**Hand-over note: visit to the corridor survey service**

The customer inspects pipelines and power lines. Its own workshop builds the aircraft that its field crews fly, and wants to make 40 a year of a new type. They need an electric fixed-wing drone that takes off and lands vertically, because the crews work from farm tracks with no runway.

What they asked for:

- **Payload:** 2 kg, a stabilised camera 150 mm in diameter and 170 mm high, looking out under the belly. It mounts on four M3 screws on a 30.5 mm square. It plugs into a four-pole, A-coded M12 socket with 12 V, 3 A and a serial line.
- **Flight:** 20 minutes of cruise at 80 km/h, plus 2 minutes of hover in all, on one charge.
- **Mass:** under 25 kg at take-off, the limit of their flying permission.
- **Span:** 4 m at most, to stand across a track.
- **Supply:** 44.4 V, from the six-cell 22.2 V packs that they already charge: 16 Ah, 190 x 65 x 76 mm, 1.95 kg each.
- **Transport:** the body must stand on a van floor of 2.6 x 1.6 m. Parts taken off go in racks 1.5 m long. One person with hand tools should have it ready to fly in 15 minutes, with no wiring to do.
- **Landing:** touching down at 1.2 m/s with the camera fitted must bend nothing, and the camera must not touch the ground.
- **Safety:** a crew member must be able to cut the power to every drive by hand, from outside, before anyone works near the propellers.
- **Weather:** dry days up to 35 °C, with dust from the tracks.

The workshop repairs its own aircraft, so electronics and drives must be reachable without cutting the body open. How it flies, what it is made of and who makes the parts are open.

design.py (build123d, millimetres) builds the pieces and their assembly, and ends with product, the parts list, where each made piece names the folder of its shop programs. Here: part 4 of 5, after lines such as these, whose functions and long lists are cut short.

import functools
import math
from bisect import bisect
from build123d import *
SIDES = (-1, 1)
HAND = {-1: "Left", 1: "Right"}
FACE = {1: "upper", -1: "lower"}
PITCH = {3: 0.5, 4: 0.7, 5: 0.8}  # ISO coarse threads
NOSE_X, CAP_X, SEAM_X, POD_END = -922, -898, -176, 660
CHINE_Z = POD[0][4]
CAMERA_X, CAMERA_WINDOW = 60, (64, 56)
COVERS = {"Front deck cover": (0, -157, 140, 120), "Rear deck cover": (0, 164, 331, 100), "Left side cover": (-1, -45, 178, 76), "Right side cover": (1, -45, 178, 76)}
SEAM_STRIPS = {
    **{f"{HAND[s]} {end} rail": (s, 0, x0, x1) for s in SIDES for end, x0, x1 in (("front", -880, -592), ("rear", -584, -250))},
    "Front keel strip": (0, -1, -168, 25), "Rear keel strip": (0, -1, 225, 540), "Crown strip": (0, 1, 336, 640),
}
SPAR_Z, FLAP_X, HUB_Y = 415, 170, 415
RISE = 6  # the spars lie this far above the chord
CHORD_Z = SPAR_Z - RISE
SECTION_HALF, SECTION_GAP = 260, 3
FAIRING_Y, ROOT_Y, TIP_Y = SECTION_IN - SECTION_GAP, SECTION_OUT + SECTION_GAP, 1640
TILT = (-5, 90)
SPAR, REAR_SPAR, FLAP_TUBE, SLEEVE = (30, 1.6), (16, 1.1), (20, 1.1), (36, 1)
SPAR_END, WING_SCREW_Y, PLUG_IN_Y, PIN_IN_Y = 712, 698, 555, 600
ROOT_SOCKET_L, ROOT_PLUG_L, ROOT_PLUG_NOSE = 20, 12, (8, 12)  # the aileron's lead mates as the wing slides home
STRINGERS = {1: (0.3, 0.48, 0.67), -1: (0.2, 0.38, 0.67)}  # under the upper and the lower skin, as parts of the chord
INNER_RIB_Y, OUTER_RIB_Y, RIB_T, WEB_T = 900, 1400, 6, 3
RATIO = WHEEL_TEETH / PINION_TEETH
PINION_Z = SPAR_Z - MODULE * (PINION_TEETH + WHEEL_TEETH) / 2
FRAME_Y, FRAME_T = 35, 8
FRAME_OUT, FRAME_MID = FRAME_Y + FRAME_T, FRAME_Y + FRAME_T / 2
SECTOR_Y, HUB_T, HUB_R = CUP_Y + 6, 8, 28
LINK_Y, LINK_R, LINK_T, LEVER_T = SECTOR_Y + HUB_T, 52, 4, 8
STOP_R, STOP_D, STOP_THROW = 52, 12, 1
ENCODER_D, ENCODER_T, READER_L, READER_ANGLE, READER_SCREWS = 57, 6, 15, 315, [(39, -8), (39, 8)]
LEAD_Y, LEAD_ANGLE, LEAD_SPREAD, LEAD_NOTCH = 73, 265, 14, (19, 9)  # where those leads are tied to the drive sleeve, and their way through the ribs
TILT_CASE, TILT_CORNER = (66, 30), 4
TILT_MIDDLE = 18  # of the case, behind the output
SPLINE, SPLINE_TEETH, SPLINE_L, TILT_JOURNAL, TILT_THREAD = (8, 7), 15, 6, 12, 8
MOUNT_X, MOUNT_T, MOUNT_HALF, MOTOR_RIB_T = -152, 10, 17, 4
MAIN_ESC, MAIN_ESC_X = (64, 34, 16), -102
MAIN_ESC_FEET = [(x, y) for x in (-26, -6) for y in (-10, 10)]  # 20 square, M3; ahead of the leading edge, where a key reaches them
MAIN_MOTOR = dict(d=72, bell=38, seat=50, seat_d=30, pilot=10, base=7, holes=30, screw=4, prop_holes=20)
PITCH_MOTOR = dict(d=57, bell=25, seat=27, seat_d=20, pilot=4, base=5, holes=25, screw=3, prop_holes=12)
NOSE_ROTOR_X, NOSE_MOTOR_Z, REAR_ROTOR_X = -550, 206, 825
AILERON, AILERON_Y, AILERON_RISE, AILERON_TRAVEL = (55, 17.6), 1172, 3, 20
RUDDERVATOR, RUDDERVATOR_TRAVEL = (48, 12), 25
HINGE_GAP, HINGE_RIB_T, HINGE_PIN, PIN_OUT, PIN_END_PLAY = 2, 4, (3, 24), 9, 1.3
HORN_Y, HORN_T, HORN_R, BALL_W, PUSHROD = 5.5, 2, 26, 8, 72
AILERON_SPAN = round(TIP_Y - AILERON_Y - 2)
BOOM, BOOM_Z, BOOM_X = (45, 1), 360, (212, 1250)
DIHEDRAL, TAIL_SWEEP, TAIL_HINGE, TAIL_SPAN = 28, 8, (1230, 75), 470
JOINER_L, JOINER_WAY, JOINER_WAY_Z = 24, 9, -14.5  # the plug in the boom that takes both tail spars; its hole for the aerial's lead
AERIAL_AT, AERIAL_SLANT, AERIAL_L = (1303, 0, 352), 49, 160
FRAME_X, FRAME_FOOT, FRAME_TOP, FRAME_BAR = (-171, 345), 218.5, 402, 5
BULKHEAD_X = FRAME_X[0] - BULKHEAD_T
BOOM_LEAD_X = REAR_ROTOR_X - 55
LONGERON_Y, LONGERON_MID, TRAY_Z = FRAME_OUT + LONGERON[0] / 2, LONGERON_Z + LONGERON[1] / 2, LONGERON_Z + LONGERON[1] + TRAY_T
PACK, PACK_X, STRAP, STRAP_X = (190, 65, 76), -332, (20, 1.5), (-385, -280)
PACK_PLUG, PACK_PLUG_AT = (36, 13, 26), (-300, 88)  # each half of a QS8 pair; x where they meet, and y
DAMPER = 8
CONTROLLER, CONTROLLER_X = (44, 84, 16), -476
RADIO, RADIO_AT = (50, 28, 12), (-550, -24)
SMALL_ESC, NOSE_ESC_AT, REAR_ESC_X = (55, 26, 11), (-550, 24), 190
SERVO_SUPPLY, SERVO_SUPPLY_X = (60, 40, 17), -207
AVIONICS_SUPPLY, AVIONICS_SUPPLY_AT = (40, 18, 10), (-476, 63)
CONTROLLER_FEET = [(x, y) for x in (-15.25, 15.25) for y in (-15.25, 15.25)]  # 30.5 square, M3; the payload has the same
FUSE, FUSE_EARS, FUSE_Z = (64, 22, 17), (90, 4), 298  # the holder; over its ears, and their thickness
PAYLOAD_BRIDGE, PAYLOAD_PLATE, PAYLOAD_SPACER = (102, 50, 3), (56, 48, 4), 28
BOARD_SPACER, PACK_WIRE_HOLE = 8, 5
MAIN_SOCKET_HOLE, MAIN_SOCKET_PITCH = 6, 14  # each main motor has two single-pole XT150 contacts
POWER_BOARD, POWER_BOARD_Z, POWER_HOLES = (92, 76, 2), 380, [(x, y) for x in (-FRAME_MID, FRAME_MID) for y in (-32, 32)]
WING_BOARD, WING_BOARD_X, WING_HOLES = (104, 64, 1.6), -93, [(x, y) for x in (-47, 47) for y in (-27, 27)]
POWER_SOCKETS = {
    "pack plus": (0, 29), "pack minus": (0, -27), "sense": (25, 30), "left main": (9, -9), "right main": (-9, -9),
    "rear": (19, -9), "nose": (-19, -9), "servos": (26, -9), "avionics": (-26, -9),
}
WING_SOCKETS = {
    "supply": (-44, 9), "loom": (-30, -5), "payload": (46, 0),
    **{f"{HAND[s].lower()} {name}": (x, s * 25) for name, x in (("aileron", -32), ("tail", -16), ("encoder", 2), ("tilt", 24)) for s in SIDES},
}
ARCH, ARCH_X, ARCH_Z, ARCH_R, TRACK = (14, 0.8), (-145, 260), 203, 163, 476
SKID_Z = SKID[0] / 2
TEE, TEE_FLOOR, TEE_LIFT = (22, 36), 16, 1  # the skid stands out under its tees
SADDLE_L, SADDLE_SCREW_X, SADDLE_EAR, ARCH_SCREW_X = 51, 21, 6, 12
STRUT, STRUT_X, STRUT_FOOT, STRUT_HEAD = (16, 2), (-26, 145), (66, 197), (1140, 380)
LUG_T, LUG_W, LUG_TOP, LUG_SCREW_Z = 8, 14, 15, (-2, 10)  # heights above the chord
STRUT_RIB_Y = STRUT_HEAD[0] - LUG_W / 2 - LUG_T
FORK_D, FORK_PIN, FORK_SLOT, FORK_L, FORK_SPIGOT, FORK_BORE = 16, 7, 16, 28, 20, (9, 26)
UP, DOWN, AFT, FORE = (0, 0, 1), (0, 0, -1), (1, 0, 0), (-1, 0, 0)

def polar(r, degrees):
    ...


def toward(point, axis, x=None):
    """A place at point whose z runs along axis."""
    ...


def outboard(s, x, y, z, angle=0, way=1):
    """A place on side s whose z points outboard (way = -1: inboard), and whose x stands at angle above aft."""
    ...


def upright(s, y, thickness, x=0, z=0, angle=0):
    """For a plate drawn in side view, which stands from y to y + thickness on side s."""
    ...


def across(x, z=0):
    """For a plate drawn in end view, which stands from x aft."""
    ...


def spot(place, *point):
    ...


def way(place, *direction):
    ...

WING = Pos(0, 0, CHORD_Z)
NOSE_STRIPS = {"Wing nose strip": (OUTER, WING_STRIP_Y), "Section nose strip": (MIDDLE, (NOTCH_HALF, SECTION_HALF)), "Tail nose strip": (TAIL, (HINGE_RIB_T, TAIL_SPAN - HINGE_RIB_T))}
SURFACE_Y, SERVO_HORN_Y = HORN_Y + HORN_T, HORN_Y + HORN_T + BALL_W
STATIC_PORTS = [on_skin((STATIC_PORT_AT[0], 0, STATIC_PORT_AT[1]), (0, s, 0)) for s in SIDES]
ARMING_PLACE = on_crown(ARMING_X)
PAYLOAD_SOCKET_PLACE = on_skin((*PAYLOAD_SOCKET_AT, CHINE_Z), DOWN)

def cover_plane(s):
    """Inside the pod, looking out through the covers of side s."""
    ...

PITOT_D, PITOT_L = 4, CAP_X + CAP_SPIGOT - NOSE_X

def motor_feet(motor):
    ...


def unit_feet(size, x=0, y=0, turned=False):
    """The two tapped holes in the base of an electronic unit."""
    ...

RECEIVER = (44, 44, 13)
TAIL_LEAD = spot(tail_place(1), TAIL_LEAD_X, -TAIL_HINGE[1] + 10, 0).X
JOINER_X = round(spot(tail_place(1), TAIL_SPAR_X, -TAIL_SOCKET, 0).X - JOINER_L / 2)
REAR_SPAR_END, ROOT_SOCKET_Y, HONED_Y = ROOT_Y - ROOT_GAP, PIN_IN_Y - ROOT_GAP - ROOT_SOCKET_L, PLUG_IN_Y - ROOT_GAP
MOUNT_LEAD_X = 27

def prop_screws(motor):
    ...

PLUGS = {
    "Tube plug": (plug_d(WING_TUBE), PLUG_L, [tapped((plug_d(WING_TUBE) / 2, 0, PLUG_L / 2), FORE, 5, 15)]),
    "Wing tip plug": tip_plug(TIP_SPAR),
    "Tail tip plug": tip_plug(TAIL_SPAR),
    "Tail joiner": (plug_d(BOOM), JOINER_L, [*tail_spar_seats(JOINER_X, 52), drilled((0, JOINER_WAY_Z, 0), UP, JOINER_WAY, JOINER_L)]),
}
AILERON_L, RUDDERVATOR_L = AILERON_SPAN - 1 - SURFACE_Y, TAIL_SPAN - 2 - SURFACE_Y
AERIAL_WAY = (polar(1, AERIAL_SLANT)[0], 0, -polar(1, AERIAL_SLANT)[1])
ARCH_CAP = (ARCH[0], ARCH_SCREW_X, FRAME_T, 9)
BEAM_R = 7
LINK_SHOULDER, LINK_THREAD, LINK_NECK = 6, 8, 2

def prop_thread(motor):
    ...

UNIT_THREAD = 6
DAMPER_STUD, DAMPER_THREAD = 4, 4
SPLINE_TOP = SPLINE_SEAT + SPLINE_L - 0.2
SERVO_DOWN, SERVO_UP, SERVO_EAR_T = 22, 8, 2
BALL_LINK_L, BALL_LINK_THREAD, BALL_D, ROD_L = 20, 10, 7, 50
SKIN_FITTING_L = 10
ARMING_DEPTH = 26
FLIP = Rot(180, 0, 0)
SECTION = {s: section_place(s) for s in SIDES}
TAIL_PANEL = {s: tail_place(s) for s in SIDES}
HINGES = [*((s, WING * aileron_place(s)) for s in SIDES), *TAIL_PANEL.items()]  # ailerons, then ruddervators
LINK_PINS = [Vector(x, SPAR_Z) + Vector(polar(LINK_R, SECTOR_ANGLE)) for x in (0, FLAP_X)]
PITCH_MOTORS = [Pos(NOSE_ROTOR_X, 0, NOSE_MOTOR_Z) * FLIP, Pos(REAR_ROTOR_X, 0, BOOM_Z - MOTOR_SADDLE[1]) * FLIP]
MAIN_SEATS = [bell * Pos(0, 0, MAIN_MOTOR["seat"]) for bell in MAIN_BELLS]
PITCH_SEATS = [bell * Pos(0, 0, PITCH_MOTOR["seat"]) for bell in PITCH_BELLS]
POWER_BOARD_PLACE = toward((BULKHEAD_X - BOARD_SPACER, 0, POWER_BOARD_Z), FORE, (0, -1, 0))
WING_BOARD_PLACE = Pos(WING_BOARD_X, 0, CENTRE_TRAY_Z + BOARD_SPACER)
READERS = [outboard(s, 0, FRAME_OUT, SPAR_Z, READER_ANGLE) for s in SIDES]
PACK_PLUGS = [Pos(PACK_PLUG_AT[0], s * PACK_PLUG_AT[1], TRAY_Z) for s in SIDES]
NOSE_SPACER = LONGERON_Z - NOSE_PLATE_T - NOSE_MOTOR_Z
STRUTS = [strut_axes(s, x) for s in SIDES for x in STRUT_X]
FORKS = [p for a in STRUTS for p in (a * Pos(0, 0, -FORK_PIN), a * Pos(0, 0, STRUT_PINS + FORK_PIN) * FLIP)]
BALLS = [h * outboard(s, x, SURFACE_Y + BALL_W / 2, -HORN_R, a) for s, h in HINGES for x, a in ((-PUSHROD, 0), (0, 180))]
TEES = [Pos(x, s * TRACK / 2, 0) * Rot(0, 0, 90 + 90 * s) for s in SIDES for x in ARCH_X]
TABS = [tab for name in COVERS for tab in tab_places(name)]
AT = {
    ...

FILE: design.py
    "Outer hinge pin": [h * outboard(s, 0, SURFACE_Y + length + PIN_OUT, 0, way=-1) for (s, h), length in zip(HINGES, (AILERON_L,) * 2 + (RUDDERVATOR_L,) * 2)],
    "Surface horn": [h * upright(s, HORN_Y, HORN_T) for s, h in HINGES],
    "Ball link": BALLS,
    "Link ball": BALLS,
    "Pushrod": [h * toward(((ROD_L - PUSHROD) / 2, s * (SURFACE_Y + BALL_W / 2), -HORN_R), AFT) for s, h in HINGES],
    "Pushrod nut": [ball * toward((BALL_LINK_L, 0, 0), AFT) for ball in BALLS],
    "Ball screw": [h * outboard(s, x, y + BALL_W + HORN_T, -HORN_R) for s, h in HINGES for x, y in ((-PUSHROD, SURFACE_Y), (0, HORN_Y))],
    "Ball nut": [h * outboard(s, x, y, -HORN_R, way=-1) for s, h in HINGES for x, y in ((-PUSHROD, SURFACE_Y), (0, HORN_Y))],
    # struts and skids
    "Strut beam": [across(x - LUG_T / 2) for x in STRUT_X],
    "Beam screw": [Pos(x, s * FRAME_MID, STRUT_FOOT[1] - BEAM_R) * FLIP for x in STRUT_X for s in SIDES],
    "Strut": [a * Pos(0, 0, FORK_L - FORK_PIN) for a in STRUTS],
    "Strut fork": FORKS,
    "Fork bolt": [f * toward((-FORK_D / 2, 0, FORK_PIN), FORE) for f in FORKS],
    "Fork nut": [f * toward((FORK_D / 2, 0, FORK_PIN), AFT) for f in FORKS],
    "Strut lug": [toward((x - s * LUG_T / 2, s * STRUT_HEAD[0], CHORD_Z), (s, 0, 0), (0, s, 0)) for s in SIDES for x in STRUT_X],
    "Lug screw": [WING * outboard(s, x, STRUT_RIB_Y, z, way=-1) for s in SIDES for x in STRUT_X for z in LUG_SCREW_Z],
    "Arch": [Pos(x, 0, 0) for x in ARCH_X],
    "Arch saddle": [upright(s, FRAME_Y, FRAME_T, x, ARCH_Z) for x in ARCH_X for s in SIDES],
    "Arch saddle screw": [Pos(x + k * SADDLE_SCREW_X, s * FRAME_MID, FRAME_FOOT - SADDLE_EAR) * FLIP for x in ARCH_X for s in SIDES for k in SIDES],
    "Arch cap": [upright(s, FRAME_Y, FRAME_T, x, ARCH_Z, 180) for x in ARCH_X for s in SIDES],
    "Arch cap screw": [Pos(x + k * ARCH_SCREW_X, s * FRAME_MID, ARCH_Z - ARCH_CAP[3]) * FLIP for x in ARCH_X for s in SIDES for k in SIDES],
    "Skid": [Pos(0, s * TRACK / 2, SKID_Z) for s in SIDES],
    "Skid tee": TEES,
    "Tee screw": [t * toward((0, TEE[0] / 2, SKID_Z), (0, 1, 0)) for t in TEES],
}


def placed(name, piece):
    return [at * piece for at in AT[name]]


# ---------------------------------------------------------------- cables
# 44.4 V, 188 A peak and 95 A in hover: two 6S packs, each on a QS8 plug, in series with a 150 A fuse between them, 8 AWG, through the
#   arming plug to the power board. Pulling that plug cuts every drive. The board measures volts and amps for the flight controller.
#     main motors, 75 A each and 42 A in hover, 80 A fuses: XT150 contacts (60 A, 130 A peak), 12 AWG pair along the drive sleeve to the 80 A
#       controller in the nacelle, three 12 AWG phase leads
#     pitch motors, 15 A each, 20 A fuses: 18 AWG pair to a 20 A controller, three 18 AWG phase leads (the rear ones through the boom)
# 12 V, 25 A: servo regulator, behind a 10 A fuse, to the wing board, which fuses each branch.
#     two tilt servos with their own drivers, 7 A stalled, 8 A fuses: three-core leads. In hover they steer the heading by opposite tilt
#     four surface servos, 2 A stalled, 3 A fuses: three wires each, through the boom, or through the rear spar and the plug in the wing's root
#     payload, 3 A, 4 A fuse: power and a serial line to the socket in the belly
#     two tilt encoders, on the wing board's own 5 V: four-core leads
# 5 V, 3 A: avionics regulator, behind a 2 A fuse, to the flight controller, and from it to radio, satellite receiver and airspeed sensor.
# The flight controller has a lead of its own to each of the four speed controllers, so no rotor depends on the 12 V rail; the radio's
#   motor cut acts there. Its loom to the wing board carries the servos' commands, both tilt angles and the payload's serial line.
# Nothing has a fan. The wash blows through the nacelles; the pod's air enters round the nose motor and leaves by the belly.
# A section's leads are tied to its drive sleeve before the skins go on, and hang in a loop in the pod, under the deck cover.
#   Servo wires pass their grommets with bare crimps and get their housings after.
# Keyed plugs part the leads at boards, motors and servos. These small plugs, and the ties, are left undrawn

RED, BLACK_LEAD, SIGNAL = "red rubber", "black rubber", "grey plastic"
BEND = 3.3  # diameters


def cable(d, finish, *corners, body="frame", fixed=0, free=0):
    """A lead round these corners. The first so many (fixed) lie in the frame, the next (free) hang loose, the others lie in body."""
    points = [Vector(c) for c in corners]
    legs = [b - a for a, b in zip(points, points[1:])]
    through = [(0, points[0], legs[0])]
    for k, (before, after) in enumerate(zip(legs, legs[1:]), 1):
        room = min(before.length * (0.95 if k == 1 else 0.49), after.length * (0.95 if k == len(legs) - 1 else 0.49))
        tangent = min(BEND * d * max(math.tan(math.radians(before.get_angle(after) / 2)), 0.3), room)
        through += [(k, points[k] - before.normalized() * tangent, before), (k, points[k] + after.normalized() * tangent, after)]
    through.append((len(legs), points[-1], legs[-1]))
    through = [point for point in through if not fixed <= point[0] < fixed + free]
    return {"d": d, "finish": finish, "through": [["frame" if k < fixed else body, [round(v, 2) for v in p], [round(v, 3) for v in leg.normalized()]] for k, p, leg in through]}


def three_wires(*corners):
    """Minus, plus and signal, side by side."""
    return [cable(1.3, finish, *[Vector(c) + Vector(k, k, k) for c in corners]) for k, finish in ((-0.9, BLACK_LEAD), (0, RED), (0.9, SIGNAL))]


def phase_leads(*corners):
    """Three 18 AWG leads in a bundle."""
    return [cable(2.3, BLACK_LEAD, *[Vector(c) + Vector(shift) for c in corners]) for shift in ((1.6, -0.8, -0.8), (-0.8, 1.6, -0.8), (-0.8, -0.8, 1.6))]


def from_power(socket, out, up=0):
    """The start of a lead at the power board, and its first corner, out ahead of the board."""
    x, y = POWER_SOCKETS[socket]
    return [spot(POWER_BOARD_PLACE, x, y + up, POWER_BOARD[2] + z) for z in (0, out)]


def from_wing(socket, z):
    """The start of a lead at the wing board, and its first corner, at height z."""
    start = spot(WING_BOARD_PLACE, *WING_SOCKETS[socket], WING_BOARD[2])
    return [start, Vector(start.X, start.Y, z)]

def moved(point, **coordinates):
    return Vector(*(coordinates.get(axis, v) for axis, v in zip("xyz", point)))


def into(place, size, end, y, out=14):
    """The last corner of a lead, and its end in one of a unit's two sockets."""
    return [spot(place, end * (size[0] / 2 + x), y, size[2] / 2 - 1) for x in (out, -1)]


def descending(corners, z):
    return [*corners, moved(corners[-1], z=z)]


def from_pack_plug(s, end, pole, out):
    """The start of a lead at the socket (end = -1) or plug of a pack, and its first corner. Pole 1 is the upper one."""
    return [spot(PACK_PLUGS[s > 0], end * (PACK_PLUG[0] + x), 0, PACK_PLUG[2] * (2 + pole) / 4) for x in (0, out)]


def pack_leads():
    front, fuse, leads = PACK_X - PACK[0] / 2, BULKHEAD_X - FUSE[2] + 5, []
    for s in SIDES:
        for pole in SIDES:
            start, turn, y, z = from_pack_plug(s, -1, pole, 26), front - 29 + 6 * pole, s * (32 + 8 * pole), TRAY_Z + PACK[2] - 18 + 6 * pole
            corners = [moved(start[1], x=front + 10, z=z), moved(start[1], x=turn, z=z), (turn, y, z), (front, y, z)]
            leads.append(cable(6, BLACK_LEAD if pole == s else RED, *start, *corners))
        start = from_pack_plug(s, 1, -1, 28)
        leads.append(cable(6, RED, *start, moved(start[1], x=fuse, z=FUSE_Z), (fuse, s * FUSE[0] / 2, FUSE_Z)))
    socket = [[spot(ARMING_PLACE, 0, 0, -ARMING_DEPTH - x) + Vector(0, k * 5, 0) for x in (0, 21)] for k in SIDES]
    plus, minus = from_power("pack plus", 25), from_power("pack minus", 25)
    left, right = (from_pack_plug(s, 1, 1, 21) for s in SIDES)
    return [
        *leads,
        cable(6, BLACK_LEAD, *right, moved(minus[1], y=right[1].Y), *minus[::-1]),
        cable(6, RED, *left, moved(left[1], z=330), moved(left[1], x=front, z=330), *socket[0][::-1]),
        cable(6, RED, *socket[1], (front, -80, 345), (plus[1].X, -80, 345), moved(plus[1], y=-57), *plus[::-1]),
    ]


def beside_packs(y, z, start):
    """From the wing bay through the bulkhead, and forward along one side of the packs."""
    return [(FRAME_X[0] + 12, y / 5, start), (BULKHEAD_X - 12, y / 5, start), (PACK_X + PACK[0] / 2 + 12, y, z), (PACK_X - PACK[0] / 2 - 14, y, z)]


def from_controller(socket_y, y, above, z):
    """From the flight controller aft along the packs, and through the bulkhead at height z."""
    start = into(AT["Flight controller"][0], CONTROLLER, 1, socket_y, 13)[::-1]
    return [*start, *map(Vector, beside_packs(y, start[0].Z + above, z)[::-1])]


def into_section(s, k, d, finish, start):
    """Lead k of three: over the centre frame, in a slack loop to the drive sleeve, and along that to the speed controller."""
    x, y, top, bottom = -100 + 6 * k, s * (LEAD_Y - 4 * (k + 1)), SPAR_Z - 2 - 5 * k, SPAR_Z - 56 - 6 * k
    fixed = [*start, moved(start[-1], x=x, z=top), (x, y, top), (x, y, bottom)]
    chordwise, height = polar(SLEEVE[0] / 2 + d / 2 + 0.2, LEAD_ANGLE + k * LEAD_SPREAD)
    end = spot(SECTION[s], MAIN_ESC_X + MAIN_ESC[0] / 2 - 1, s * (MOUNT_HALF - MAIN_ESC[2] / 2 + 1), -7 * k - 3)
    turn = spot(SECTION[s], chordwise, s * (6 + 5 * k), RISE + height)
    loop_x = -STOP_R - 3
    tied = [moved(turn, y=s * LEAD_Y), turn, end]
    return cable(d, finish, *fixed, (loop_x, y, bottom), moved(tied[0], x=loop_x), *tied, body=f"{HAND[s].lower()} tilt", fixed=len(fixed), free=2)


def side_leads(s):
    hand, k = HAND[s].lower(), int(s > 0)
    leads = []
    for finish, pole, lead in ((RED, 1, 0), (BLACK_LEAD, -1, -1)):
        start = descending(from_power(f"{hand} main", 40 - 3 * pole, pole * MAIN_SOCKET_PITCH / 2), 429 - 3 * pole)
        leads.append(into_section(s, lead, 4.5, finish, [*start, moved(start[-1], x=-150 - 5 * pole)]))
    start = from_controller(s * 5, s * 77, 12, 338)
    leads.append(into_section(s, 1, 2.5, SIGNAL, [*start, moved(start[-1], x=-140, y=s * 20, z=SPAR_Z - 10)]))
    for y, z in (polar(2.7, angle) for angle in (90, 210, 330)):
        corners = [(MAIN_ESC_X + 20 + z, s * (9 + y), MAIN_ESC[1] / 2), (MAIN_ESC_X - 15, s * y, MOUNT_LEAD_X + z), (MOUNT_X, s * y, MOUNT_LEAD_X + z)]
        leads.append(cable(4.5, BLACK_LEAD, *[spot(SECTION[s], *c) for c in corners], body=f"{hand} tilt"))
    start, servo = from_wing(f"{hand} tilt", 365), Vector(TILT_MIDDLE + TILT_CASE[0] / 2, s * 14, PINION_Z - 4)
    leads.append(cable(4, BLACK_LEAD, *start, moved(servo, x=servo.X + 20, z=365), moved(servo, x=servo.X + 20), servo))
    start, reader = from_wing(f"{hand} encoder", 382), [spot(READERS[k], ENCODER_D / 2 + READER_L + x, 0, ENCODER_T / 2) for x in (12, 0.3)]
    leads.append(cable(2.5, SIGNAL, *start, moved(start[1], x=70), moved(reader[0], x=70), *reader))
    start, z = from_wing(f"{hand} aileron", 389), SPAR_Z + 1.2 * s
    leads += three_wires(*start, (100, 3 * s, 389), (135, 0, z), (FLAP_X, 0, z), (FLAP_X, s * ROOT_SOCKET_Y, SPAR_Z))
    servo = [spot(HINGES[k][1], -PUSHROD - 8, s * (HINGE_RIB_T - SERVO_DOWN - y), 0) for y in (45, 0)]
    leads += three_wires((FLAP_X, s * (PIN_IN_Y + ROOT_PLUG_L), SPAR_Z), (FLAP_X, s * (INNER_RIB_Y + 30), SPAR_Z), *servo)
    port, sensor = [spot(STATIC_PORTS[k], 0, 0, -SKIN_FITTING_L - x) for x in (0, 24)], spot(AT["Pitot"][0], 0, 0, -14) + Vector(0, 5 * s, 0)
    leads.append(cable(3, "clear", *port, moved(sensor, x=sensor.X + 14), sensor))  # the static hose
    start = from_wing(f"{hand} tail", 373)
    servo = [spot(TAIL_PANEL[s], -PUSHROD - 12, s * (HINGE_RIB_T - SERVO_DOWN - y), 0) for y in (16, 0)]
    hole = [Vector(TAIL_LEAD, s * polar(r, DIHEDRAL)[0], BOOM_Z + polar(r, DIHEDRAL)[1]) for r in (8, 34)]
    leads += three_wires(*start, (130, s * 8, 373), moved(hole[0], x=BOOM_X[0]), *hole, *servo)
    return leads


def centre_leads():
    controller, radio, supply, servo_supply = (AT[name][0] for name in ("Flight controller", "Radio", "Avionics regulator", "Servo regulator"))
    nose_esc, rear_esc = AT["Pitch speed controller"]
    deck, packs_front = controller.position.Z + CONTROLLER[2] / 2 - 1, PACK_X - PACK[0] / 2 - 14
    aerial = [Vector(AERIAL_AT) - Vector(AERIAL_WAY) * x for x in (19, 14)]
    receiver = into(AT["Satellite receiver"][0], RECEIVER, -1, 0, 35)[::-1]
    nose_phases, rear_phases = into(nose_esc, SMALL_ESC, 1, 0, 12.5)[::-1], into(rear_esc, SMALL_ESC, -1, 5, 20)[::-1]
    rear_supply, rear_signal = into(rear_esc, SMALL_ESC, 1, -5, 30), into(rear_esc, SMALL_ESC, 1, 5, 26)
    nose_supply, coax = into(nose_esc, SMALL_ESC, -1, -4, 32), into(radio, RADIO, -1, 6, 26)
    to_servos, from_servos = into(servo_supply, SERVO_SUPPLY, -1, 0, 26), into(servo_supply, SERVO_SUPPLY, 1, 0, 17)[::-1]
    loom, wing_supply = from_wing("loom", 324), from_wing("supply", 322)
    motor_z = PITCH_MOTORS[1].position.Z
    payload, joiner = [spot(PAYLOAD_SOCKET_PLACE, 0, 0, -SKIN_FITTING_L - x) for x in (40, 0)], BOOM_Z + JOINER_WAY_Z
    return [
        cable(4, RED, *descending(from_power("nose", 16), 282), (-225, 73, 282), (-500, 73, 282), moved(nose_supply[0], z=282), *nose_supply),
        *phase_leads(*descending(nose_phases, 222), (NOSE_ROTOR_X + 15, 10, 222), (NOSE_ROTOR_X + 15, 10, NOSE_MOTOR_Z)),
        cable(2.5, SIGNAL, *into(controller, CONTROLLER, -1, 12, 7)[::-1], *into(nose_esc, SMALL_ESC, 1, -7, 7)),
        cable(4, RED, *descending(from_power("rear", 16), 333), (-150, -6, 333), (-70, -6, 364), (118, -6, 364), (185, -5, 326), moved(rear_supply[0], z=326), *rear_supply),
        cable(2.5, SIGNAL, *from_controller(20, 77, 6, 330), (-70, 0, 364), (112, 0, 364), (180, 2, 326), moved(rear_signal[0], z=326), *rear_signal),
        *phase_leads(*descending(rear_phases, BOOM_Z - 8), (BOOM_LEAD_X, 0, BOOM_Z - 8), (BOOM_LEAD_X, 0, motor_z - 3), (REAR_ROTOR_X - 22, 0, motor_z - 3)),
        cable(3, RED, *from_power("servos", 14), moved(to_servos[0], z=320), *to_servos),
        cable(5, RED, *descending(from_servos, 322), (BULKHEAD_X - 12, wing_supply[1].Y, 322), *wing_supply[::-1]),
        cable(2.5, RED, *descending(from_power("avionics", 14), 300), (-222, 71, 254), (packs_front, 71, 254), *into(supply, AVIONICS_SUPPLY, 1, 3, 8)),
        cable(2.5, RED, *into(supply, AVIONICS_SUPPLY, -1, 0, 12)[::-1], *into(controller, CONTROLLER, -1, 34, 10)),
        cable(2.5, SIGNAL, *from_power("sense", 14), (-204, -54, 390), (-204, -76, 330), (-230, -76, deck + 6), (packs_front, -76, deck + 6), *into(controller, CONTROLLER, 1, -14, 13)),
        cable(5, SIGNAL, *loom, *beside_packs(-71, deck, 324), *into(controller, CONTROLLER, 1, -32, 13)),
        *three_wires(*receiver, (190, 0, 395), (-110, 0, 395), *beside_packs(-71, deck + 6, 329), *into(controller, CONTROLLER, 1, -23, 13)),
        cable(2.5, SIGNAL, *into(controller, CONTROLLER, -1, -24, 7)[::-1], *into(radio, RADIO, 1, 0, 7)),
        cable(2.5, SIGNAL, *into(controller, CONTROLLER, -1, 0, 10)[::-1], (-540, 0, 278), (-700, 0, 278), (-780, 0, CHINE_Z - 3), (NOSE_X + PITOT_L + 14, 0, CHINE_Z - 3)),
        cable(3.5, SIGNAL, *from_wing("payload", 317), (CAMERA_X - 20, 0, 317), (CAMERA_X - 20, 0, payload[0].Z), *payload),
        cable(
            2, BLACK_LEAD, *aerial[::-1], (BOOM_X[1], 0, 370), (JOINER_X + 2 * JOINER_L, 0, joiner), (TAIL_LEAD - 20, 0, joiner), (REAR_ROTOR_X, 0, 376),
            (-90, 0, 376), *beside_packs(-71, 278, 318), moved(coax[0], z=278), *coax,
        ),
    ]


CABLES = [*pack_leads(), *centre_leads(), *(lead for s in SIDES for lead in side_leads(s))]


# ---------------------------------------------------------------- pieces, joints and order of assembly

ASA, ALU, STRONG, PLY, SPRUCE, FR4 = "ASA", "aluminium 6061-T6", "aluminium 7075-T6", "plywood", "spruce", "FR4"
GEAR_STEEL, CHROMOLY = "steel C45", "alloy steel 42CrMo4"
SHELL, SLAB, WING_GREY, BLACK = "#3c3d41 plastic", "#2b2d2e plastic", "#595c63 plastic", "black plastic"
PAINTED, WING_PAINT, WOOD, BOARD = "#333437 paint", "#595c63 paint", "plywood", "green plastic"
DARK, BRIGHT, BARE, STEEL = "black anodised", "clear anodised", "aluminium", "blackened steel"

MADE = {
    (ALU, BARE): [
        "Cover tab", "Hatch tongue", "Cross bar", "Longeron", "Payload bridge", "Spar cap", "Boom saddle", "Stop cam", "Spar spacer", "Bearing cup", "Flap lever", "Flap link",
        "Encoder spacer", "Nose motor plate", *PLUGS, "Wing pin", "Tip spar",
    ],
    (ALU, BRIGHT): ["Boom cap", "Skid tee"],
    (ALU, DARK): [
        "Centre frame", "Boom", "Drive sleeve", "Flap tube", "Spar collar", "Payload plate", "Motor rib", "Motor mount", "Main prop plate", "Motor saddle", "Pitch prop plate",
        "Surface horn", "Strut beam", "Strut", "Strut fork", "Strut lug", "Arch saddle", "Arch cap", "Skid",
    ],
    (ASA, BLACK): ["Nose cap", "Motor cowl", "Arming hoop", *SEAM_STRIPS],
    (ASA, SHELL): [
        "Left pod side", "Right pod side", "Left root fairing", "Right root fairing", "Front deck cover", "Rear deck cover", "Left side cover", "Right side cover", "Nose tray", "Nose hatch",
        "Tail stub", "Tail cone", "Left upper tail skin", "Right upper tail skin", "Left lower tail skin", "Right lower tail skin", "Tail tip", "Tail servo cover",
    ],
    (ASA, SLAB): ["Upper section skin", "Lower section skin", "Upper nacelle", "Lower nacelle", "Upper flap skin", "Lower flap skin"],
    (ASA, WING_GREY): [
        "Left upper wing skin", "Right upper wing skin", "Left lower wing skin", "Right lower wing skin", "Left wing tip", "Right wing tip", "Wing servo cover",
    ],
    (CHROMOLY, PAINTED): ["Arch"],
    (FR4, BOARD): ["Power board", "Wing board"],
    (GEAR_STEEL, STEEL): ["Pinion"],
    (PLY, PAINTED): ["Section rib", "Bearing rib", "Section web", "Flap web", "Flap rib", "Root rib", "Hinge rib", "False spar", "Tail root rib", "Tail web"],
    (PLY, WOOD): [
        "Centre tray", "Front bulkhead", "Rear bulkhead", "Mid former", "Nose former", "Battery tray", "Battery stop", "Receiver shelf", "Inner rib", "Outer rib", "Tip rib", "Tail mid rib",
        "Tail tip rib",
    ],
    (SPRUCE, PAINTED): ["Ruddervator"],
    (SPRUCE, WING_PAINT): ["Aileron"],
    (SPRUCE, SPRUCE): [*NOSE_STRIPS, "Wing stringer"],
    (STRONG, BARE): ["Strut rib", "Wing tube", "Tail spar"],
    (STRONG, BRIGHT): ["Sector"],
    (STRONG, DARK): ["Front spar", "Rear spar"],
}
# Cover, hatch, nacelle and tip screws have a nylon patch (DIN 267-28) and go in dry, because thread locker cracks ASA.
# Every other machine screw that has no lock nut is set with medium thread locker
STANDARD = {
    "ISO10511 M2": ["Servo nut"],
    "ISO10511 M3": ["Ball nut", "Pushrod nut"],
    "ISO10511 M4": ["Fork nut"],
    "ISO4026 M4x5": ["Collar screw"],
    "ISO4026 M4x6": ["Tee screw"],
    "ISO4026 M4x8": ["Rear spar screw", "Key screw"],
    "ISO4762 M2x10": ["Servo screw"],
    "ISO4762 M3x14": ["Pitch prop screw"],
    "ISO4762 M3x16": ["Ball screw"],
    "ISO4762 M3x20": ["Fuse holder screw", "Main prop screw"],
    "ISO4762 M3x30": ["Power board screw", "Nose motor screw"],
    "ISO4762 M3x35": ["Payload post screw"],
    "ISO4762 M3x8": ["Rear motor screw"],
    "ISO4762 M4x16": ["Sector screw", "Stop screw", "Lug screw", "Lever screw", "Main motor screw", "Arch saddle screw"],
    "ISO4762 M4x20": ["Spar cap screw", "Boom cap screw", "Longeron screw", "Arch cap screw"],
    "ISO4762 M4x25": ["Fork bolt"],
    "ISO4762 M4x40": ["Beam screw"],
    "ISO7380 M3x10": ["Centre tray screw", "Shelf screw", "Wing tip screw"],
    "ISO7380 M3x12": ["Reader screw"],
    "ISO7380 M3x5": ["Cover screw", "Wing board screw"],
    "ISO7380 M3x6": ["Standoff screw", "Controller screw", "Payload screw", "Hatch rim screw"],
    "ISO7380 M3x8": ["Nose unit screw", "Rear unit screw", "Receiver screw", "Speed controller screw", "Nacelle screw", "Tail tip screw"],
    "ISO7380 M4x10": ["Tray screw", "Nose plate screw", "Mount screw"],
    "ISO7380 M4x12": ["Rear bulkhead screw", "Tilt servo screw"],
    "ISO7380 M4x16": ["Cross bar screw", "Boom saddle screw"],
    "ISO7380 M4x20": ["Front bulkhead screw"],
    "ISO7380 M4x6": ["Hatch screw"],
    "ISO7380 M4x8": ["Pinion screw"],
    "ISO7380 M5x16": ["Wing screw"],
    "ISO2338 3x24": ["Inner hinge pin", "Outer hinge pin"],
    "ISO2338 4x16": ["Wing tip dowel", "Tail tip dowel"],
    "INSERT M3x4": ["Hatch insert"],
    "ROD M3x50": ["Pushrod"],
}


def thread(d, start, end, male=False):
    return {"male": male, "d": d, "pitch": PITCH[d], "from": list(start), "to": list(end)}


def threads(d, points, z0, z1):
    return [thread(d, (x, y, z0), (x, y, z1)) for x, y in points]


def bought(name, material, finish, grams, *thread_list):
    return {"bought": name, "material": material, "finish": finish, "grams": grams, **({"threads": list(thread_list)} if thread_list else {})}


def electronics(name, size, grams, finish=DARK, feet=None):
    return bought(name, "aluminium case with circuit board", finish, grams, *threads(3, feet or unit_feet(size), 0, UNIT_THREAD))


def outrunner(kind, name, motor, grams):
    feet = threads(motor["screw"], motor_feet(motor), 0, motor["base"])
    seat = threads(3, prop_screws(motor), motor["seat"], motor["seat"] - prop_thread(motor))
    return {f"{kind} stator": bought(name, "aluminium, copper and silicon steel", DARK, grams[0], *feet), f"{kind} bell": bought(name, "aluminium and steel", DARK, grams[1], *seat)}


TILT_SERVO_NAME = "giant brushless servo 12 V, steel gears, 360 deg, 6 N m rated, 12 N m and 7 A stalled, 0.2 s per 60 deg"
PACK_PLUG_NAME = "QS8 battery connector pair, 110 A, 300 A peak"
BEARING_NAME = "thin section bearing 30 x 42 x 7, radial, sealed, 2.9 kN"
ENCODER_NAME = "magnetic encoder ring and reader 57, bore 46, absolute 18 bit"
SERVO_NAME = "slim wing servo 12 V, metal gears, 1.2 N m, 0.15 s per 60 deg"
ARMING_NAME = "anti-spark arming socket and plug, 60 V 200 A"
BALL_LINK_NAME = "ball link M3, bore 3, ball 8 wide"
DAMPER_THREADS = thread(3, (0, 0, 0), (0, 0, DAMPER_THREAD)), thread(3, (0, 0, DAMPER), (0, 0, DAMPER + DAMPER_STUD), True)
UNITS = {
    **outrunner("Main", "brushless outrunner motor 6520, 180 KV, 44.4 V, 75 A, 3.3 kW", MAIN_MOTOR, (320, 220)),
    **outrunner("Pitch", "brushless outrunner motor 5010, 180 KV, 44.4 V, 15 A", PITCH_MOTOR, (100, 78)),
    **{f"{HAND[s]} main propeller": bought(f"carbon propeller 22 x 10, {HAND[s].lower()}-hand", "carbon fibre", "#2a2624 plastic", 75) for s in SIDES},
    "Nose propeller": bought("wooden propeller 16 x 5.5, right-hand", "beech", "#e08a28 paint", 35),
    "Rear propeller": bought("carbon propeller 16 x 5.5, left-hand", "carbon fibre", "#2a2624 plastic", 28),
    "Main speed controller": electronics("brushless speed controller 12S, 80 A", MAIN_ESC, 85, feet=MAIN_ESC_FEET),
    "Pitch speed controller": electronics("brushless speed controller 12S, 20 A", SMALL_ESC, 28),
    "Servo regulator": electronics("step-down regulator 60 V to 12 V, 25 A", SERVO_SUPPLY, 80),
    "Avionics regulator": electronics("step-down regulator 60 V to 5 V, 3 A", AVIONICS_SUPPLY, 14),
    "Flight controller": electronics("flight controller with inertial unit and barometer, 5 V 1 A", CONTROLLER, 75, "orange anodised", CONTROLLER_FEET),
    "Radio": electronics("control and telemetry radio 900 MHz, 5 V 1 A", RADIO, 25),
    "Satellite receiver": electronics("satellite receiver with compass, 5 V 0.1 A", RECEIVER, 35, BLACK),
    "Pitot": bought("pitot tube with airspeed sensor, 5 V", "aluminium", DARK, 10),
    "Aerial": bought("whip aerial 900 MHz", "steel in pvc", BLACK, 12),
    "Battery pack": bought("lithium polymer battery pack 6S 22.2 V 16 Ah 15C with protection board and thermistor", "lithium polymer", "#20242c plastic", 1950),
    "Battery strap": bought("hook-and-loop battery strap 20 x 500", "fabric", "red fabric", 10),
    "Fuse holder": bought("bolt-down fuse 58 V 150 A in its holder with lid", "pa6 and copper", BLACK, 40),
    "Main fuse": bought("surface-mounted fuse 75 V 80 A", "pa6 and copper", "#d8d8d8 plastic", 2),
    "Arming socket": bought(ARMING_NAME, "pa6 and brass", BLACK, 24),
    "Arming plug": bought(ARMING_NAME, "pa6 and brass", "#d8d8d8 plastic", 14),
    "Pack socket": bought(PACK_PLUG_NAME, "pa6 and brass", BLACK, 20),
    "Pack plug": bought(PACK_PLUG_NAME, "pa6 and brass", BLACK, 20),
    "Root socket": bought("round blind-mate socket, 3 ring contacts, 5 A", "pa6 and brass", BLACK, 4),
    "Root plug": bought("round blind-mate plug, 3 ring contacts, 5 A", "pa6 and brass", BLACK, 4),
    "Payload socket": bought("flanged M12 socket, A-coded, 4 female contacts, 4 A", "zinc alloy", "nickel", 6),
    "Static port": bought("flush static port for a 3 mm hose", "aluminium", DARK, 0.4),
    "Tilt servo case": bought(TILT_SERVO_NAME, "aluminium and steel", DARK, 260),
    "Tilt servo output": bought(TILT_SERVO_NAME, "steel", "steel", 16, thread(4, (0, 0, SPLINE_TOP), (0, 0, SPLINE_TOP - TILT_THREAD))),
    "Pinion washer": bought("large washer ISO 7093 M4", "steel", "steel", 0.8),
    "Tilt inner ring": bought(BEARING_NAME, "bearing steel", "steel", 9),
    "Tilt outer ring": bought(BEARING_NAME, "bearing steel", "steel", 17),
    "Encoder ring": bought(ENCODER_NAME, "steel", STEEL, 36),
    "Encoder reader": bought(ENCODER_NAME, "zinc alloy", BLACK, 8),
    "Servo case": bought(SERVO_NAME, "aluminium", "red anodised", 30),
    "Servo output": bought(SERVO_NAME, "aluminium", DARK, 2),
    "Ball link": bought(BALL_LINK_NAME, "pa6, glass-filled", BLACK, 1, thread(3, (BALL_LINK_L, 0, 0), (BALL_LINK_L - BALL_LINK_THREAD, 0, 0))),
    "Link ball": bought(BALL_LINK_NAME, "brass", "nickel", 1),
    "Link screw": bought("shoulder screw 5 x 6, M4, 12.9", "alloy steel 12.9", STEEL, 3.4, thread(4, (0, 0, -LINK_NECK), (0, 0, -LINK_THREAD), True)),
    "Flap bush": bought("flanged plain bush 16 x 18 x 17, flange 24, plastic", "filled pa6 with solid lubricant", "#55585c plastic", 1.6),
    "Link bush": bought("flanged plain bush 5 x 7 x 5, flange 11, plastic", "filled pa6 with solid lubricant", "#55585c plastic", 0.2),
    **{name: bought("flanged plain bush 3 x 4.5 x 5, flange 7.5, plastic", "filled pa6 with solid lubricant", "#55585c plastic", 0.1) for name in ("Hinge bush", "Tip bush")},
    **{name: bought("flanged rubber cable bush 7 x 10 x 4", "rubber", "black rubber", 0.2) for name in ("Boom grommet", "Spar grommet")},
    "Mount grommet": bought("flanged rubber cable bush 10.4 x 12.5 x 10", "rubber", "black rubber", 0.5),
    "Standoff": bought("hexagon standoff M3 x 8, female-female, 5.5 across flats, brass", "brass", "brass", 1.41, *(thread(3, (0, 0, z), (0, 0, BOARD_SPACER / 2)) for z in (0, BOARD_SPACER))),
    "Controller damper": bought("silicone gel buffer mount 8 x 8 M3, stud and tapped hole, 1.2 N/mm", "steel and silicone", "black rubber", 1.5, *DAMPER_THREADS),
    "Payload damper": bought("rubber buffer mount 8 x 8 M3, stud and tapped hole", "steel and NR", "black rubber", 1.5, *DAMPER_THREADS),
    **{
        name: bought(f"aluminium spacer 6 x 3.2 x {length}", "aluminium", BARE, length / 18)
        for name, length in (("Power board spacer", BOARD_SPACER), ("Nose motor spacer", NOSE_SPACER), ("Payload spacer", PAYLOAD_SPACER))
    },
}
PIECES = {
    **{name: {"folder": name.lower().replace(" ", "_"), "material": material, "finish": finish} for (material, finish), names in MADE.items() for name in names},
    **{name: {"bought": standard} for standard, names in STANDARD.items() for name in names},
    **UNITS,
}


def share(k, of, *names):
    """The k-th of so many equal shares of the copies of these pieces."""
    return [f"{name}-{i + 1}" for name in names for i in range(len(AT[name])) if i * of // len(AT[name]) == k]


def every(*names):
    return share(0, 1, *names)


def side(s, *names):
    """The copies on side s. A name in small letters is a mirrored piece."""
    return [copy for name in names for copy in (share(s > 0, 2, name) if name in AT else [f"{HAND[s]} {name}-1"])]


def pairs(firsts, seconds, how):
    return [[a, b, how] for a in firsts for b in seconds]


def matched(firsts, seconds, how):
    return [[a, b, how] for a, b in zip(firsts, seconds)]


def put(copies, direction=UP, travel=80):
    return {"put": [copies] if isinstance(copies, str) else copies, "from": [round(v, 5) for v in direction], "travel": travel}


def each(copies, direction=UP, travel=80):
    return [put(copy, direction, travel) for copy in copies]


def place_of(copy):
    name, _, number = copy.rpartition("-")
    return AT[name][int(number) - 1]


def fit(copies, travel=42):
    """Screws, nuts, bushes and the like come along their own z; those of one direction share a step."""
    by_way = {}
    for copy in copies:
        by_way.setdefault(tuple(round(v, 5) for v in way(place_of(copy), *UP)), []).append(copy)
    return [put(together, direction, travel) for direction, together in by_way.items()]


def group(name, steps, direction, travel):
    return [{"group": name, "steps": steps}, put("@" + name, direction, travel)]


def hinge(name, on, at, axis, travel=None):
    return {"name": name, "type": "hinge", "on": on, "moves": name, "at": list(at), "axis": list(axis), **({"range": list(travel)} if travel else {})}


def drive(joint, by, rated, peak, speed):
    return {"joint": joint, "by": by, "rated": rated, "peak": peak, "speed": speed, "brake": False}


BODIES, JOINTS, JOINS, LOOPS, COUPLES, STOPS, DRIVES = {"frame": []}, [], [], [], [], [], []
TILT_AXIS = (0, -1, 0)
ROTOR_SPEED = 6500 * 6  # degrees a second
SURFACES = ["left aileron", "right aileron", "left ruddervator", "right ruddervator"]

for s in SIDES:
    hand = HAND[s].lower()
    tilt, pinion, flap, link, rotor = (f"{hand} {name}" for name in ("tilt", "pinion", "flap", "link", "rotor"))
    section_skins, flap_skins = side(s, "Upper section skin", "Lower section skin"), side(s, "Upper flap skin", "Lower flap skin")
    wing_skins, tail_skins = side(s, "upper wing skin", "lower wing skin"), side(s, "upper tail skin", "lower tail skin")
    section_ribs, stringers = side(s, "Section rib", "Motor rib"), side(s, "Wing stringer")
    BODIES[tilt] = section_skins + section_ribs + side(
        s, "Sector", "Sector screw", "Key screw", "Encoder spacer", "Encoder ring", "Drive sleeve", "Bearing cup", "Tilt outer ring", "Bearing rib", "Section web", "Section nose strip", "Motor mount",
        "Mount grommet", "Mount screw", "Main speed controller", "Speed controller screw", "Main stator", "Main motor screw", "Upper nacelle", "Lower nacelle", "Nacelle screw",
    ) + side(s, "Link screw")[:1]
    BODIES[pinion] = side(s, "Tilt servo output", "Pinion", "Pinion washer", "Pinion screw")
    BODIES[flap] = flap_skins + side(s, "Flap tube", "Flap bush", "Flap lever", "Lever screw", "Flap web", "Flap rib") + side(s, "Link screw")[1:]
    BODIES[link] = side(s, "Flap link", "Link bush")
    BODIES[rotor] = side(s, "Main bell", "main propeller", "Main prop plate", "Main prop screw")
    JOINTS += [
        hinge(tilt, "frame", (0, s * HUB_Y, SPAR_Z), TILT_AXIS, TILT),
        hinge(pinion, "frame", (0, s * SECTOR_Y, PINION_Z), TILT_AXIS),
        hinge(flap, "frame", (FLAP_X, s * HUB_Y, SPAR_Z), TILT_AXIS),
        hinge(link, tilt, (LINK_PINS[0].X, s * (LINK_Y + 3), LINK_PINS[0].Y), TILT_AXIS),
        hinge(rotor, tilt, MAIN_SEATS[s > 0].position, (0, 0, s)),
    ]
    LOOPS.append({"between": [link, flap], "at": [LINK_PINS[1].X, s * (LINK_Y + 3), LINK_PINS[1].Y], "axis": list(TILT_AXIS)})
    COUPLES.append({"follows": pinion, "drive": tilt, "ratio": -RATIO, "between": side(s, "Pinion", "Sector")})
    STOPS += [{"joint": tilt, "at": end, "between": [*side(s, "Sector"), cam]} for end, cam in zip(TILT, side(s, "Stop cam"))]
    # The tilt servo gives 6 and 12 N m and 300 degrees a second, through 3.5 : 1 at 96 %
    DRIVES += [drive(tilt, side(s, "Tilt servo case", "Tilt servo output"), 20, 40, 85), drive(rotor, side(s, "Main stator", "Main bell"), 2.5, 3.9, ROTOR_SPEED)]
    JOINS += [
        *pairs(side(s, "pod side"), every("Front bulkhead", "Rear bulkhead", "Mid former", "Front keel strip", "Rear keel strip", "Crown strip") + side(s, "root fairing", "Hatch tongue"), "glue"),
        *pairs(side(s, "Spar cap"), every("Front spar"), "clamp"),
        *pairs(side(s, "front rail", "rear rail"), every("Nose tray"), "glue"),
        *matched(side(s, "Sector"), side(s, "Bearing cup"), "clamp"),
        *matched(side(s, "Tilt outer ring"), side(s, "Bearing cup"), "glue"),
        *pairs(side(s, "Drive sleeve"), side(s, "Bearing cup") + section_ribs, "glue"),
        *matched(side(s, "Bearing rib"), side(s, "Bearing cup")[1:], "glue"),
        *matched(side(s, "Mount grommet"), side(s, "Motor mount"), "glue"),
        *matched(side(s, "Flap lever"), side(s, "Flap tube"), "clamp"),
        *pairs(side(s, "Flap bush"), side(s, "Flap tube"), "press"),
        *pairs(side(s, "Link bush"), side(s, "Flap link"), "press"),
        *pairs(side(s, "Encoder spacer"), side(s, "Encoder ring", "Sector"), "glue"),
        *pairs(side(s, "Flap tube"), side(s, "Flap rib"), "glue"),
        *pairs(section_skins, side(s, "Section web", "Section nose strip", "Bearing rib") + section_ribs, "glue"),
        *pairs(flap_skins, side(s, "Flap web"), "glue"),
        *pairs(flap_skins + side(s, "Flap web"), side(s, "Flap rib"), "glue"),
        # Upper and lower skins are also bonded to each other along their trailing edges
        *pairs(wing_skins, side(s, "Root rib", "Inner rib", "Strut rib", "Hinge rib", "Outer rib", "Tip rib", "False spar", "Wing nose strip"), "glue"),
        *matched(stringers, [skin for skin, face in zip(wing_skins, FACE) for _ in STRINGERS[face]], "glue"),
        *matched(side(s, "Wing tip dowel", "Tail tip dowel"), side(s, "Tip rib", "Tail tip rib"), "glue"),
        *pairs(side(s, "Wing tube"), side(s, "Tube plug", "Inner rib", "Strut rib"), "glue"),
        *pairs(side(s, "Wing pin"), side(s, "Root rib", "Inner rib", "Root plug"), "glue"),
        *pairs(side(s, "Tip spar"), side(s, "Inner rib", "Strut rib", "Outer rib", "Tip rib", "Wing tip plug"), "glue"),
        *pairs(tail_skins, side(s, "Tail root rib", "Tail mid rib", "Tail tip rib", "Tail web", "Tail nose strip"), "glue"),
        *pairs(side(s, "Tail spar"), side(s, "Tail root rib", "Tail mid rib", "Tail tip rib", "Tail stub", "Tail tip plug") + every("Boom", "Tail joiner"), "glue"),
    ]

for k, name in enumerate(("nose rotor", "rear rotor")):
    BODIES[name] = share(k, 2, "Pitch bell", "Pitch prop plate", "Pitch prop screw") + every(("Nose propeller", "Rear propeller")[k])
    JOINTS.append(hinge(name, "frame", PITCH_SEATS[k].position, (UP, DOWN)[k]))
    DRIVES.append(drive(name, share(k, 2, "Pitch stator", "Pitch bell"), 0.5, 0.75, ROTOR_SPEED))

BLADES = every("Aileron", "Ruddervator")
for k, (name, (s, axes)) in enumerate(zip(SURFACES, HINGES)):
    servo, rod, axis, travel = f"{name} servo", f"{name} pushrod", way(axes, 0, 1, 0), (AILERON_TRAVEL, RUDDERVATOR_TRAVEL)[k // 2]
    BODIES[name] = [BLADES[k], *share(k, 4, "Surface horn", "Inner hinge pin", "Outer hinge pin"), *share(2 * k + 1, 8, "Link ball", "Ball screw", "Ball nut")]
    BODIES[servo] = share(k, 4, "Servo output") + share(2 * k, 8, "Link ball", "Ball screw", "Ball nut")
    BODIES[rod] = share(k, 4, "Pushrod", "Pushrod nut", "Ball link")
    JOINTS += [hinge(name, "frame", axes.position, axis, (-travel, travel)), hinge(servo, "frame", spot(axes, -PUSHROD, s * SERVO_HORN_Y, 0), axis), hinge(rod, servo, BALLS[2 * k].position, axis)]
    LOOPS.append({"between": [rod, name], "at": list(BALLS[2 * k + 1].position), "axis": list(axis)})
    DRIVES.append(drive(name, share(k, 4, "Servo case", "Servo output"), 0.6, 1.2, 400))  # it drives through the pushrod, 1 : 1
    JOINS += pairs([BLADES[k]], share(k, 4, "Surface horn", "Inner hinge pin", "Outer hinge pin"), "glue")
    JOINS += pairs([every("Hinge rib", "Tail root rib")[k]], share(k, 4, "Servo nut"), "glue")

SERVO_COVERS = every("Wing servo cover", "Tail servo cover")
LOWER_SKINS = [copy for name in ("lower wing skin", "lower tail skin") for s in SIDES for copy in side(s, name)]
TIPS = every("Left wing tip", "Right wing tip", "Tail tip")
POD_TABS = {s: [copy for copy, tab in zip(every("Cover tab"), TABS) if tab.position.Y * s > 0] for s in SIDES}
RAIL_TABS = every("Cover tab")[len(TABS):]
JOINS += [
    *(join for s in SIDES for join in pairs(side(s, "pod side"), POD_TABS[s], "glue")),
    *matched(SERVO_COVERS, LOWER_SKINS, "glue"),  # by double-sided tape, which peels off
    *matched(every("Hinge bush"), every("Hinge rib", "Tail root rib"), "glue"),
    *matched(every("Tip bush"), TIPS, "glue"),
    *pairs(every("Nose tray"), every("Front bulkhead", "Nose former", "Motor cowl", "Nose cap", "Static port"), "glue"),
    *pairs(every("Nose former"), every("Longeron"), "glue"),
    *pairs(every("Hatch insert"), every("Nose cap"), "press"),  # pressed in hot
    *matched(RAIL_TABS, every("Left rear rail", "Right rear rail"), "glue"),
    *pairs(every("Boom"), every("Tail stub", "Tail joiner", "Tail cone", "Boom grommet"), "glue"),
    *pairs(every("Rear spar"), every("Spar grommet", "Root socket"), "glue"),
    *pairs(every("Boom"), every("Boom cap"), "clamp"),
    *matched(every("Pitot", "Aerial", "Arming socket", "Payload socket"), every("Nose cap", "Tail cone", "Arming hoop", "Right pod side"), "glue"),
    *pairs(every("Arming hoop"), every("Left front rail", "Right front rail"), "glue"),
    *pairs(every("Power board"), every("Main fuse"), "glue"),  # soldered
    *pairs(every("Battery stop", "Pack plug"), every("Battery tray"), "glue"),
    *pairs(every("Battery strap"), every("Battery pack", "Battery tray"), "tie"),  # they close by hook and loop
    *(join for k in range(4) for join in pairs(share(k, 4, "Strut"), share(k, 4, "Strut fork"), "glue")),
    *matched(every("Skid tee"), every("Arch") * 2, "glue"),
    *(join for k in range(2) for join in pairs(share(k, 2, "Arch"), share(k, 2, "Arch cap"), "clamp")),
]


def frame_steps(s):
    return [put(side(s, "Centre frame")), put(side(s, "Stop cam"), (0, s, 0), 20), *fit(side(s, "Stop screw"))]


def payload_steps():
    hanger = [put("Payload plate-1"), put(every("Payload spacer"), UP, 15), put("Payload bridge-1", UP, 15), *fit(every("Payload post screw"))]
    bars = [group(f"payload bar {k + 1}", [put(bar), put(share(k, 2, "Payload damper"), UP, 15)], DOWN, 40) for k, bar in enumerate(every("Cross bar")[-2:])]
    return [*hanger, *bars[0], *bars[1], *fit(every("Payload screw"))]


def tilt_drive_steps(s):
    """The servo goes in from the side, as it does through the side cover."""
    out, back, far = (0, s, 0), (0, -s, 0), SPAR_END
    tube_steps = [put(side(s, "Flap tube")), put(side(s, "Flap lever"), back, 20), *fit(side(s, "Lever screw"), 20), put(side(s, "Flap bush")[0], back, 20)]
    return [
        put(side(s, "Tilt servo case", "Tilt servo output"), out, 60), *fit(side(s, "Tilt servo screw")), put(side(s, "Spar spacer"), out, far),
        put(side(s, "Encoder ring", "Encoder reader"), out, far), *fit(side(s, "Reader screw")), *each(side(s, "Encoder spacer", "Sector"), out, far),
        *each(side(s, "Pinion", "Pinion washer", "Pinion screw"), out, 20), *group(f"{HAND[s]} flap tube", tube_steps, out, far),
        *group(f"{HAND[s]} link", [put(side(s, "Flap link")), *fit(side(s, "Link bush"), 10)], out, 20), *fit(side(s, "Link screw")),
    ]


def section_steps(s):
    out, back, ribs = (0, s, 0), (0, -s, 0), side(s, "Section rib")
    motor = [put(side(s, "Motor mount")), *fit(side(s, "Mount grommet"), 15), put(side(s, "Main stator", "Main bell")), *fit(side(s, "Main motor screw"))]
    ends = zip(side(s, "Bearing cup"), side(s, "Tilt inner ring"), side(s, "Tilt outer ring"), (back, out))
    return [
        put(side(s, "Drive sleeve")), *each([*ribs[:2], *side(s, "Motor rib"), ribs[2]], out, 2 * SECTION_HALF),
        *(step for cup, inner, outer, end in ends for step in (put(cup, end, 25), put([inner, outer], end, 15))),
        put(side(s, "Bearing rib"), out, 20), put(side(s, "Section web"), DOWN, 20), put(side(s, "Section nose strip"), UP, 20),
        put(side(s, "Main speed controller")), *fit(side(s, "Speed controller screw")),
        put(side(s, "Upper section skin"), AFT), put(side(s, "Lower section skin"), FORE),
        *group(f"{HAND[s]} main motor", motor, UP, 30), *fit(side(s, "Mount screw")),
        put(side(s, "Upper nacelle"), AFT), put(side(s, "Lower nacelle"), FORE), *fit(side(s, "Nacelle screw")),
    ]


def flap_steps(s):
    return [put(side(s, "Flap web")), put(side(s, "Flap rib"), DOWN, 20), put(side(s, "Upper flap skin"), AFT), put(side(s, "Lower flap skin"), FORE)]


def servo_rib_steps(k, rib):
    s, axes = HINGES[k]
    return [put(rib), *fit(share(k, 4, "Hinge bush"), 10), put(share(k, 4, "Servo case", "Servo output"), way(axes, 0, s, 0), 30), *fit(share(k, 4, "Servo screw", "Servo nut"), 12)]


def blade_steps(k):
    s, axes = HINGES[k]
    return [put(BLADES[k]), put(share(k, 4, "Surface horn"), way(axes, 0, -s, 0), 10), put(share(k, 4, "Outer hinge pin"), way(axes, 0, s, 0), 25)]


def pushrod_steps(k):
    axes, ends = HINGES[k][1], [share(2 * k + i, 8, "Ball link", "Link ball") for i in range(2)]
    nuts = share(k, 4, "Pushrod nut")
    rod = [put(share(k, 4, "Pushrod")), put(nuts[0], way(axes, *FORE), 16), put(nuts[1], way(axes, *AFT), 16), put(ends[0], way(axes, *FORE), 15), put(ends[1], way(axes, *AFT), 15)]
    return [put(SERVO_COVERS[k], way(axes, *DOWN), 30), *group(f"{SURFACES[k]} pushrod", rod, way(axes, *DOWN), 30), *fit(share(k, 4, "Ball screw"), 20), *fit(share(k, 4, "Ball nut"), 8)]


def tip_steps(k, direction):
    return group(f"{SURFACES[k]} tip", [put(TIPS[k]), *fit(share(k, 4, "Tip bush"), 10)], direction, 20)


def wing_steps(s):
    out, back, k = (0, s, 0), (0, -s, 0), int(s > 0)
    along = way(HINGES[k][1], 0, s, 0)
    tip, stringers, upper = [*blade_steps(k), *tip_steps(k, along)], side(s, "Wing stringer"), len(STRINGERS[1])
    lugs = [put(side(s, "Strut rib")), put(side(s, "Strut lug"), out, 20), *fit(side(s, "Lug screw"))]
    return [
        put(side(s, "Wing tube")), put(side(s, "Tube plug"), back, 200), put(side(s, "Inner rib"), out, 270), *group(f"{HAND[s]} strut rib", lugs, out, 40),
        put(side(s, "Tip spar"), out, 270), put(side(s, "Wing pin"), back, 30), put(side(s, "Root rib"), back, 180), put(side(s, "Root plug"), back, 20),
        put(side(s, "Outer rib"), out, 280), put(side(s, "Tip rib"), out, 40), put(side(s, "Wing tip plug", "Wing tip dowel"), out, 30),
        put(side(s, "Wing nose strip"), FORE, 20), put(stringers[:upper], UP, 20), put(side(s, "upper wing skin")),
        *group(f"{HAND[s]} hinge rib", servo_rib_steps(k, side(s, "Hinge rib")), DOWN, 60), put(side(s, "False spar"), DOWN, 40), put(stringers[upper:], DOWN, 20),
        *group(f"{HAND[s]} tip", tip, out, AILERON_SPAN + 20), put(share(k, 4, "Inner hinge pin"), -along, 25),
        put(side(s, "lower wing skin"), DOWN), *fit(side(s, "Wing tip screw"), 25), *pushrod_steps(k),
    ]


def tail_steps(s):
    k, axes = 2 + (s > 0), TAIL_PANEL[s]
    out, back = way(axes, 0, s, 0), way(axes, 0, -s, 0)
    return [
        put(side(s, "Tail spar")), *group(f"{HAND[s]} tail rib", servo_rib_steps(k, side(s, "Tail root rib")), back, 100), put(side(s, "Tail stub"), back, 80),
        put(side(s, "Tail mid rib"), out, 260), put(side(s, "Tail tip rib"), out, 30), put(side(s, "Tail web"), way(axes, *UP), 30),
        put(side(s, "Tail tip plug", "Tail tip dowel"), out, 20), put(side(s, "Tail nose strip"), way(axes, *FORE), 20),
        put(side(s, "upper tail skin"), way(axes, *UP), 40), put(side(s, "lower tail skin"), way(axes, *DOWN), 40),
        *group(f"{HAND[s]} ruddervator", [*blade_steps(k), put(share(k, 4, "Inner hinge pin"), back, 25)], out, 20),
        *tip_steps(k, out), *fit(side(s, "Tail tip screw"), 12), *pushrod_steps(k),
    ]


def strut_steps(k):
    along, forks = way(STRUTS[k], *UP), share(k, 4, "Strut fork")
    steps = [put(share(k, 4, "Strut")), put(forks[0], -along, 25), put(forks[1], along, 25)]
    return [*group(f"strut {k + 1}", steps, DOWN, 40), *fit(share(k, 4, "Fork bolt"), 28), *fit(share(k, 4, "Fork nut"), 12)]

def skid_steps(s):
    return [put(side(s, "Skid")), *each(side(s, "Skid tee"), AFT, 520), *fit(side(s, "Tee screw"), 10)]


def shell_steps(s):
    return [put(side(s, "pod side")), *(put(tab, way(place_of(tab), *DOWN), 10) for tab in POD_TABS[s] + side(s, "Hatch tongue")), *[put("Front keel strip-1", UP, 10)] * (s < 0)]


def cover_steps(name):
    return [put(every(name), cover_plane(COVERS[name][0]).z_dir, 40), *fit(share(list(COVERS).index(name), len(COVERS), "Cover screw"), 15)]


def nose_steps():
    rails = [group(f"{HAND[s]} rail", [put(side(s, "rear rail")), put(tab, (0, -s, 0), 10)], UP, 120) for s, tab in zip(SIDES, RAIL_TABS)]
    hoop = [put("Arming hoop-1"), *(put(side(s, "front rail"), (0, s, 0), 10) for s in SIDES)]
    return [
        put("Nose tray-1", DOWN, 120), put("Motor cowl-1", DOWN, 60), *fit(every("Static port"), 15), *group("arming hoop", hoop, UP, 80), *rails[0], *rails[1],
        *group("nose cap", [put("Nose cap-1"), *fit(every("Hatch insert"), 10), put("Pitot-1", AFT, 50)], UP, 60),
    ]


def wing_side_steps(s):
    out = (0, s, 0)
    return [
        *group(f"{HAND[s]} flap", flap_steps(s), out, SPAR_END), put(side(s, "Flap bush")[1], out, 25), put(side(s, "Root socket"), out, 110),
        *group(f"{HAND[s]} section", section_steps(s), out, SPAR_END), *fit(side(s, "Key screw", "Sector screw")),
        put(side(s, "Spar collar"), out, 50), *fit(side(s, "Collar screw"), 10),
        *group(f"{HAND[s]} wing", wing_steps(s), out, 220), *fit(side(s, "Wing screw")),
    ]


ORDER = [
    put("Centre tray-1"), put(every("Cross bar")[:-2], DOWN, 20), *fit(every("Centre tray screw")),
    put(every("Standoff")), *fit(every("Standoff screw")), put("Wing board-1"), *fit(every("Wing board screw")),
    put("Pitch speed controller-2"), *fit(every("Rear unit screw")),
    *group("Left frame", frame_steps(-1), (0, -1, 0), 80), *group("payload mount", payload_steps(), (0, 1, 0), 80), *fit(side(-1, "Cross bar screw")),
    *group("Right frame", frame_steps(1), (0, 1, 0), 80), *fit(side(1, "Cross bar screw")),
    put(every("Boom saddle"), UP, 120), *fit(every("Boom saddle screw")),
    put("Boom-1"), put(every("Boom cap")[:2]), *fit(every("Boom cap screw")[:4]),
    put("Front spar-1"), put(every("Spar cap")), *fit(every("Spar cap screw")),
    put("Rear spar-1", (0, 1, 0), ROOT_Y + 60), *fit(every("Rear spar screw", "Spar grommet"), 15),
    put("Rear bulkhead-1", AFT, 920), *fit(every("Rear bulkhead screw")), put("Mid former-1", AFT, 770), *fit(every("Boom grommet"), 10),
    *group("receiver", [put("Receiver shelf-1"), put("Satellite receiver-1"), *fit(every("Receiver screw"))], UP, 60), *fit(every("Shelf screw")),
    *(step for s in SIDES for step in tilt_drive_steps(s)),
    put("Front bulkhead-1", FORE), *fit(every("Front bulkhead screw")), put(every("Longeron"), FORE, 100), *fit(every("Longeron screw")), put("Nose former-1", FORE, 20),
    *group("nose motor", [put("Nose motor plate-1"), put(every("Nose motor spacer"), DOWN), put(share(0, 2, "Pitch stator", "Pitch bell"), DOWN), *fit(every("Nose motor screw"))], DOWN, 40),
    *fit(every("Nose plate screw")),
    *group("battery tray", [
        put("Battery tray-1"), *each(["Battery stop-1", "Radio-1", "Pitch speed controller-1", "Servo regulator-1", "Avionics regulator-1"]), *fit(every("Nose unit screw")),
        *group("flight controller", [put("Flight controller-1"), put(every("Controller damper"), DOWN, 15)], UP, 30), *fit(every("Controller screw")),
        *(put(side(s, "Pack plug", "Pack socket")) for s in SIDES),
    ], UP, 220),
    *fit(every("Tray screw")), put("Fuse holder-1", FORE), *fit(every("Fuse holder screw")),
    put(every("Power board spacer"), FORE), *group("power board", [put("Power board-1"), put(every("Main fuse"), FORE, 20)], FORE, 80), *fit(every("Power board screw")),
    *each(every("Battery pack"), UP, 200), *({"put": [strap], "in_place": "wound"} for strap in every("Battery strap")),
    put("Rear keel strip-1", DOWN, 30), put("Crown strip-1", UP, 30),
    *(step for s in SIDES for step in group(f"{HAND[s]} shell", shell_steps(s), (0, s, 0), SPAR_END + 10)),
    *(put(side(s, "root fairing"), (0, s, 0), SPAR_END + 10) for s in SIDES),
    *cover_steps("Rear deck cover"), *cover_steps("Left side cover"), *cover_steps("Right side cover"),
    *fit(every("Payload socket"), 20), *nose_steps(), put(every("Arming socket", "Arming plug"), way(ARMING_PLACE, *UP), 40),
    put(every("Strut beam"), DOWN, 30), *fit(every("Beam screw"), 45), put(every("Arch saddle"), DOWN, 30), *fit(every("Arch saddle screw")),
    *group("skids", [*group("Left skid", skid_steps(-1), DOWN, 30), put(every("Arch"), UP, 30), *group("Right skid", skid_steps(1), DOWN, 30)], DOWN, 40),
    put(every("Arch cap"), DOWN, 30), *fit(every("Arch cap screw")),
    *group("rear motor", [put("Motor saddle-1"), put(share(1, 2, "Pitch stator", "Pitch bell"), DOWN), *fit(every("Rear motor screw"))], DOWN, 40),
    put("Boom cap-3"), *fit(every("Boom cap screw")[4:]),
    put("Tail joiner-1", AFT, 100), *group("tail cone", [put("Tail cone-1"), put("Aerial-1", AERIAL_WAY, 40)], AFT, 30),
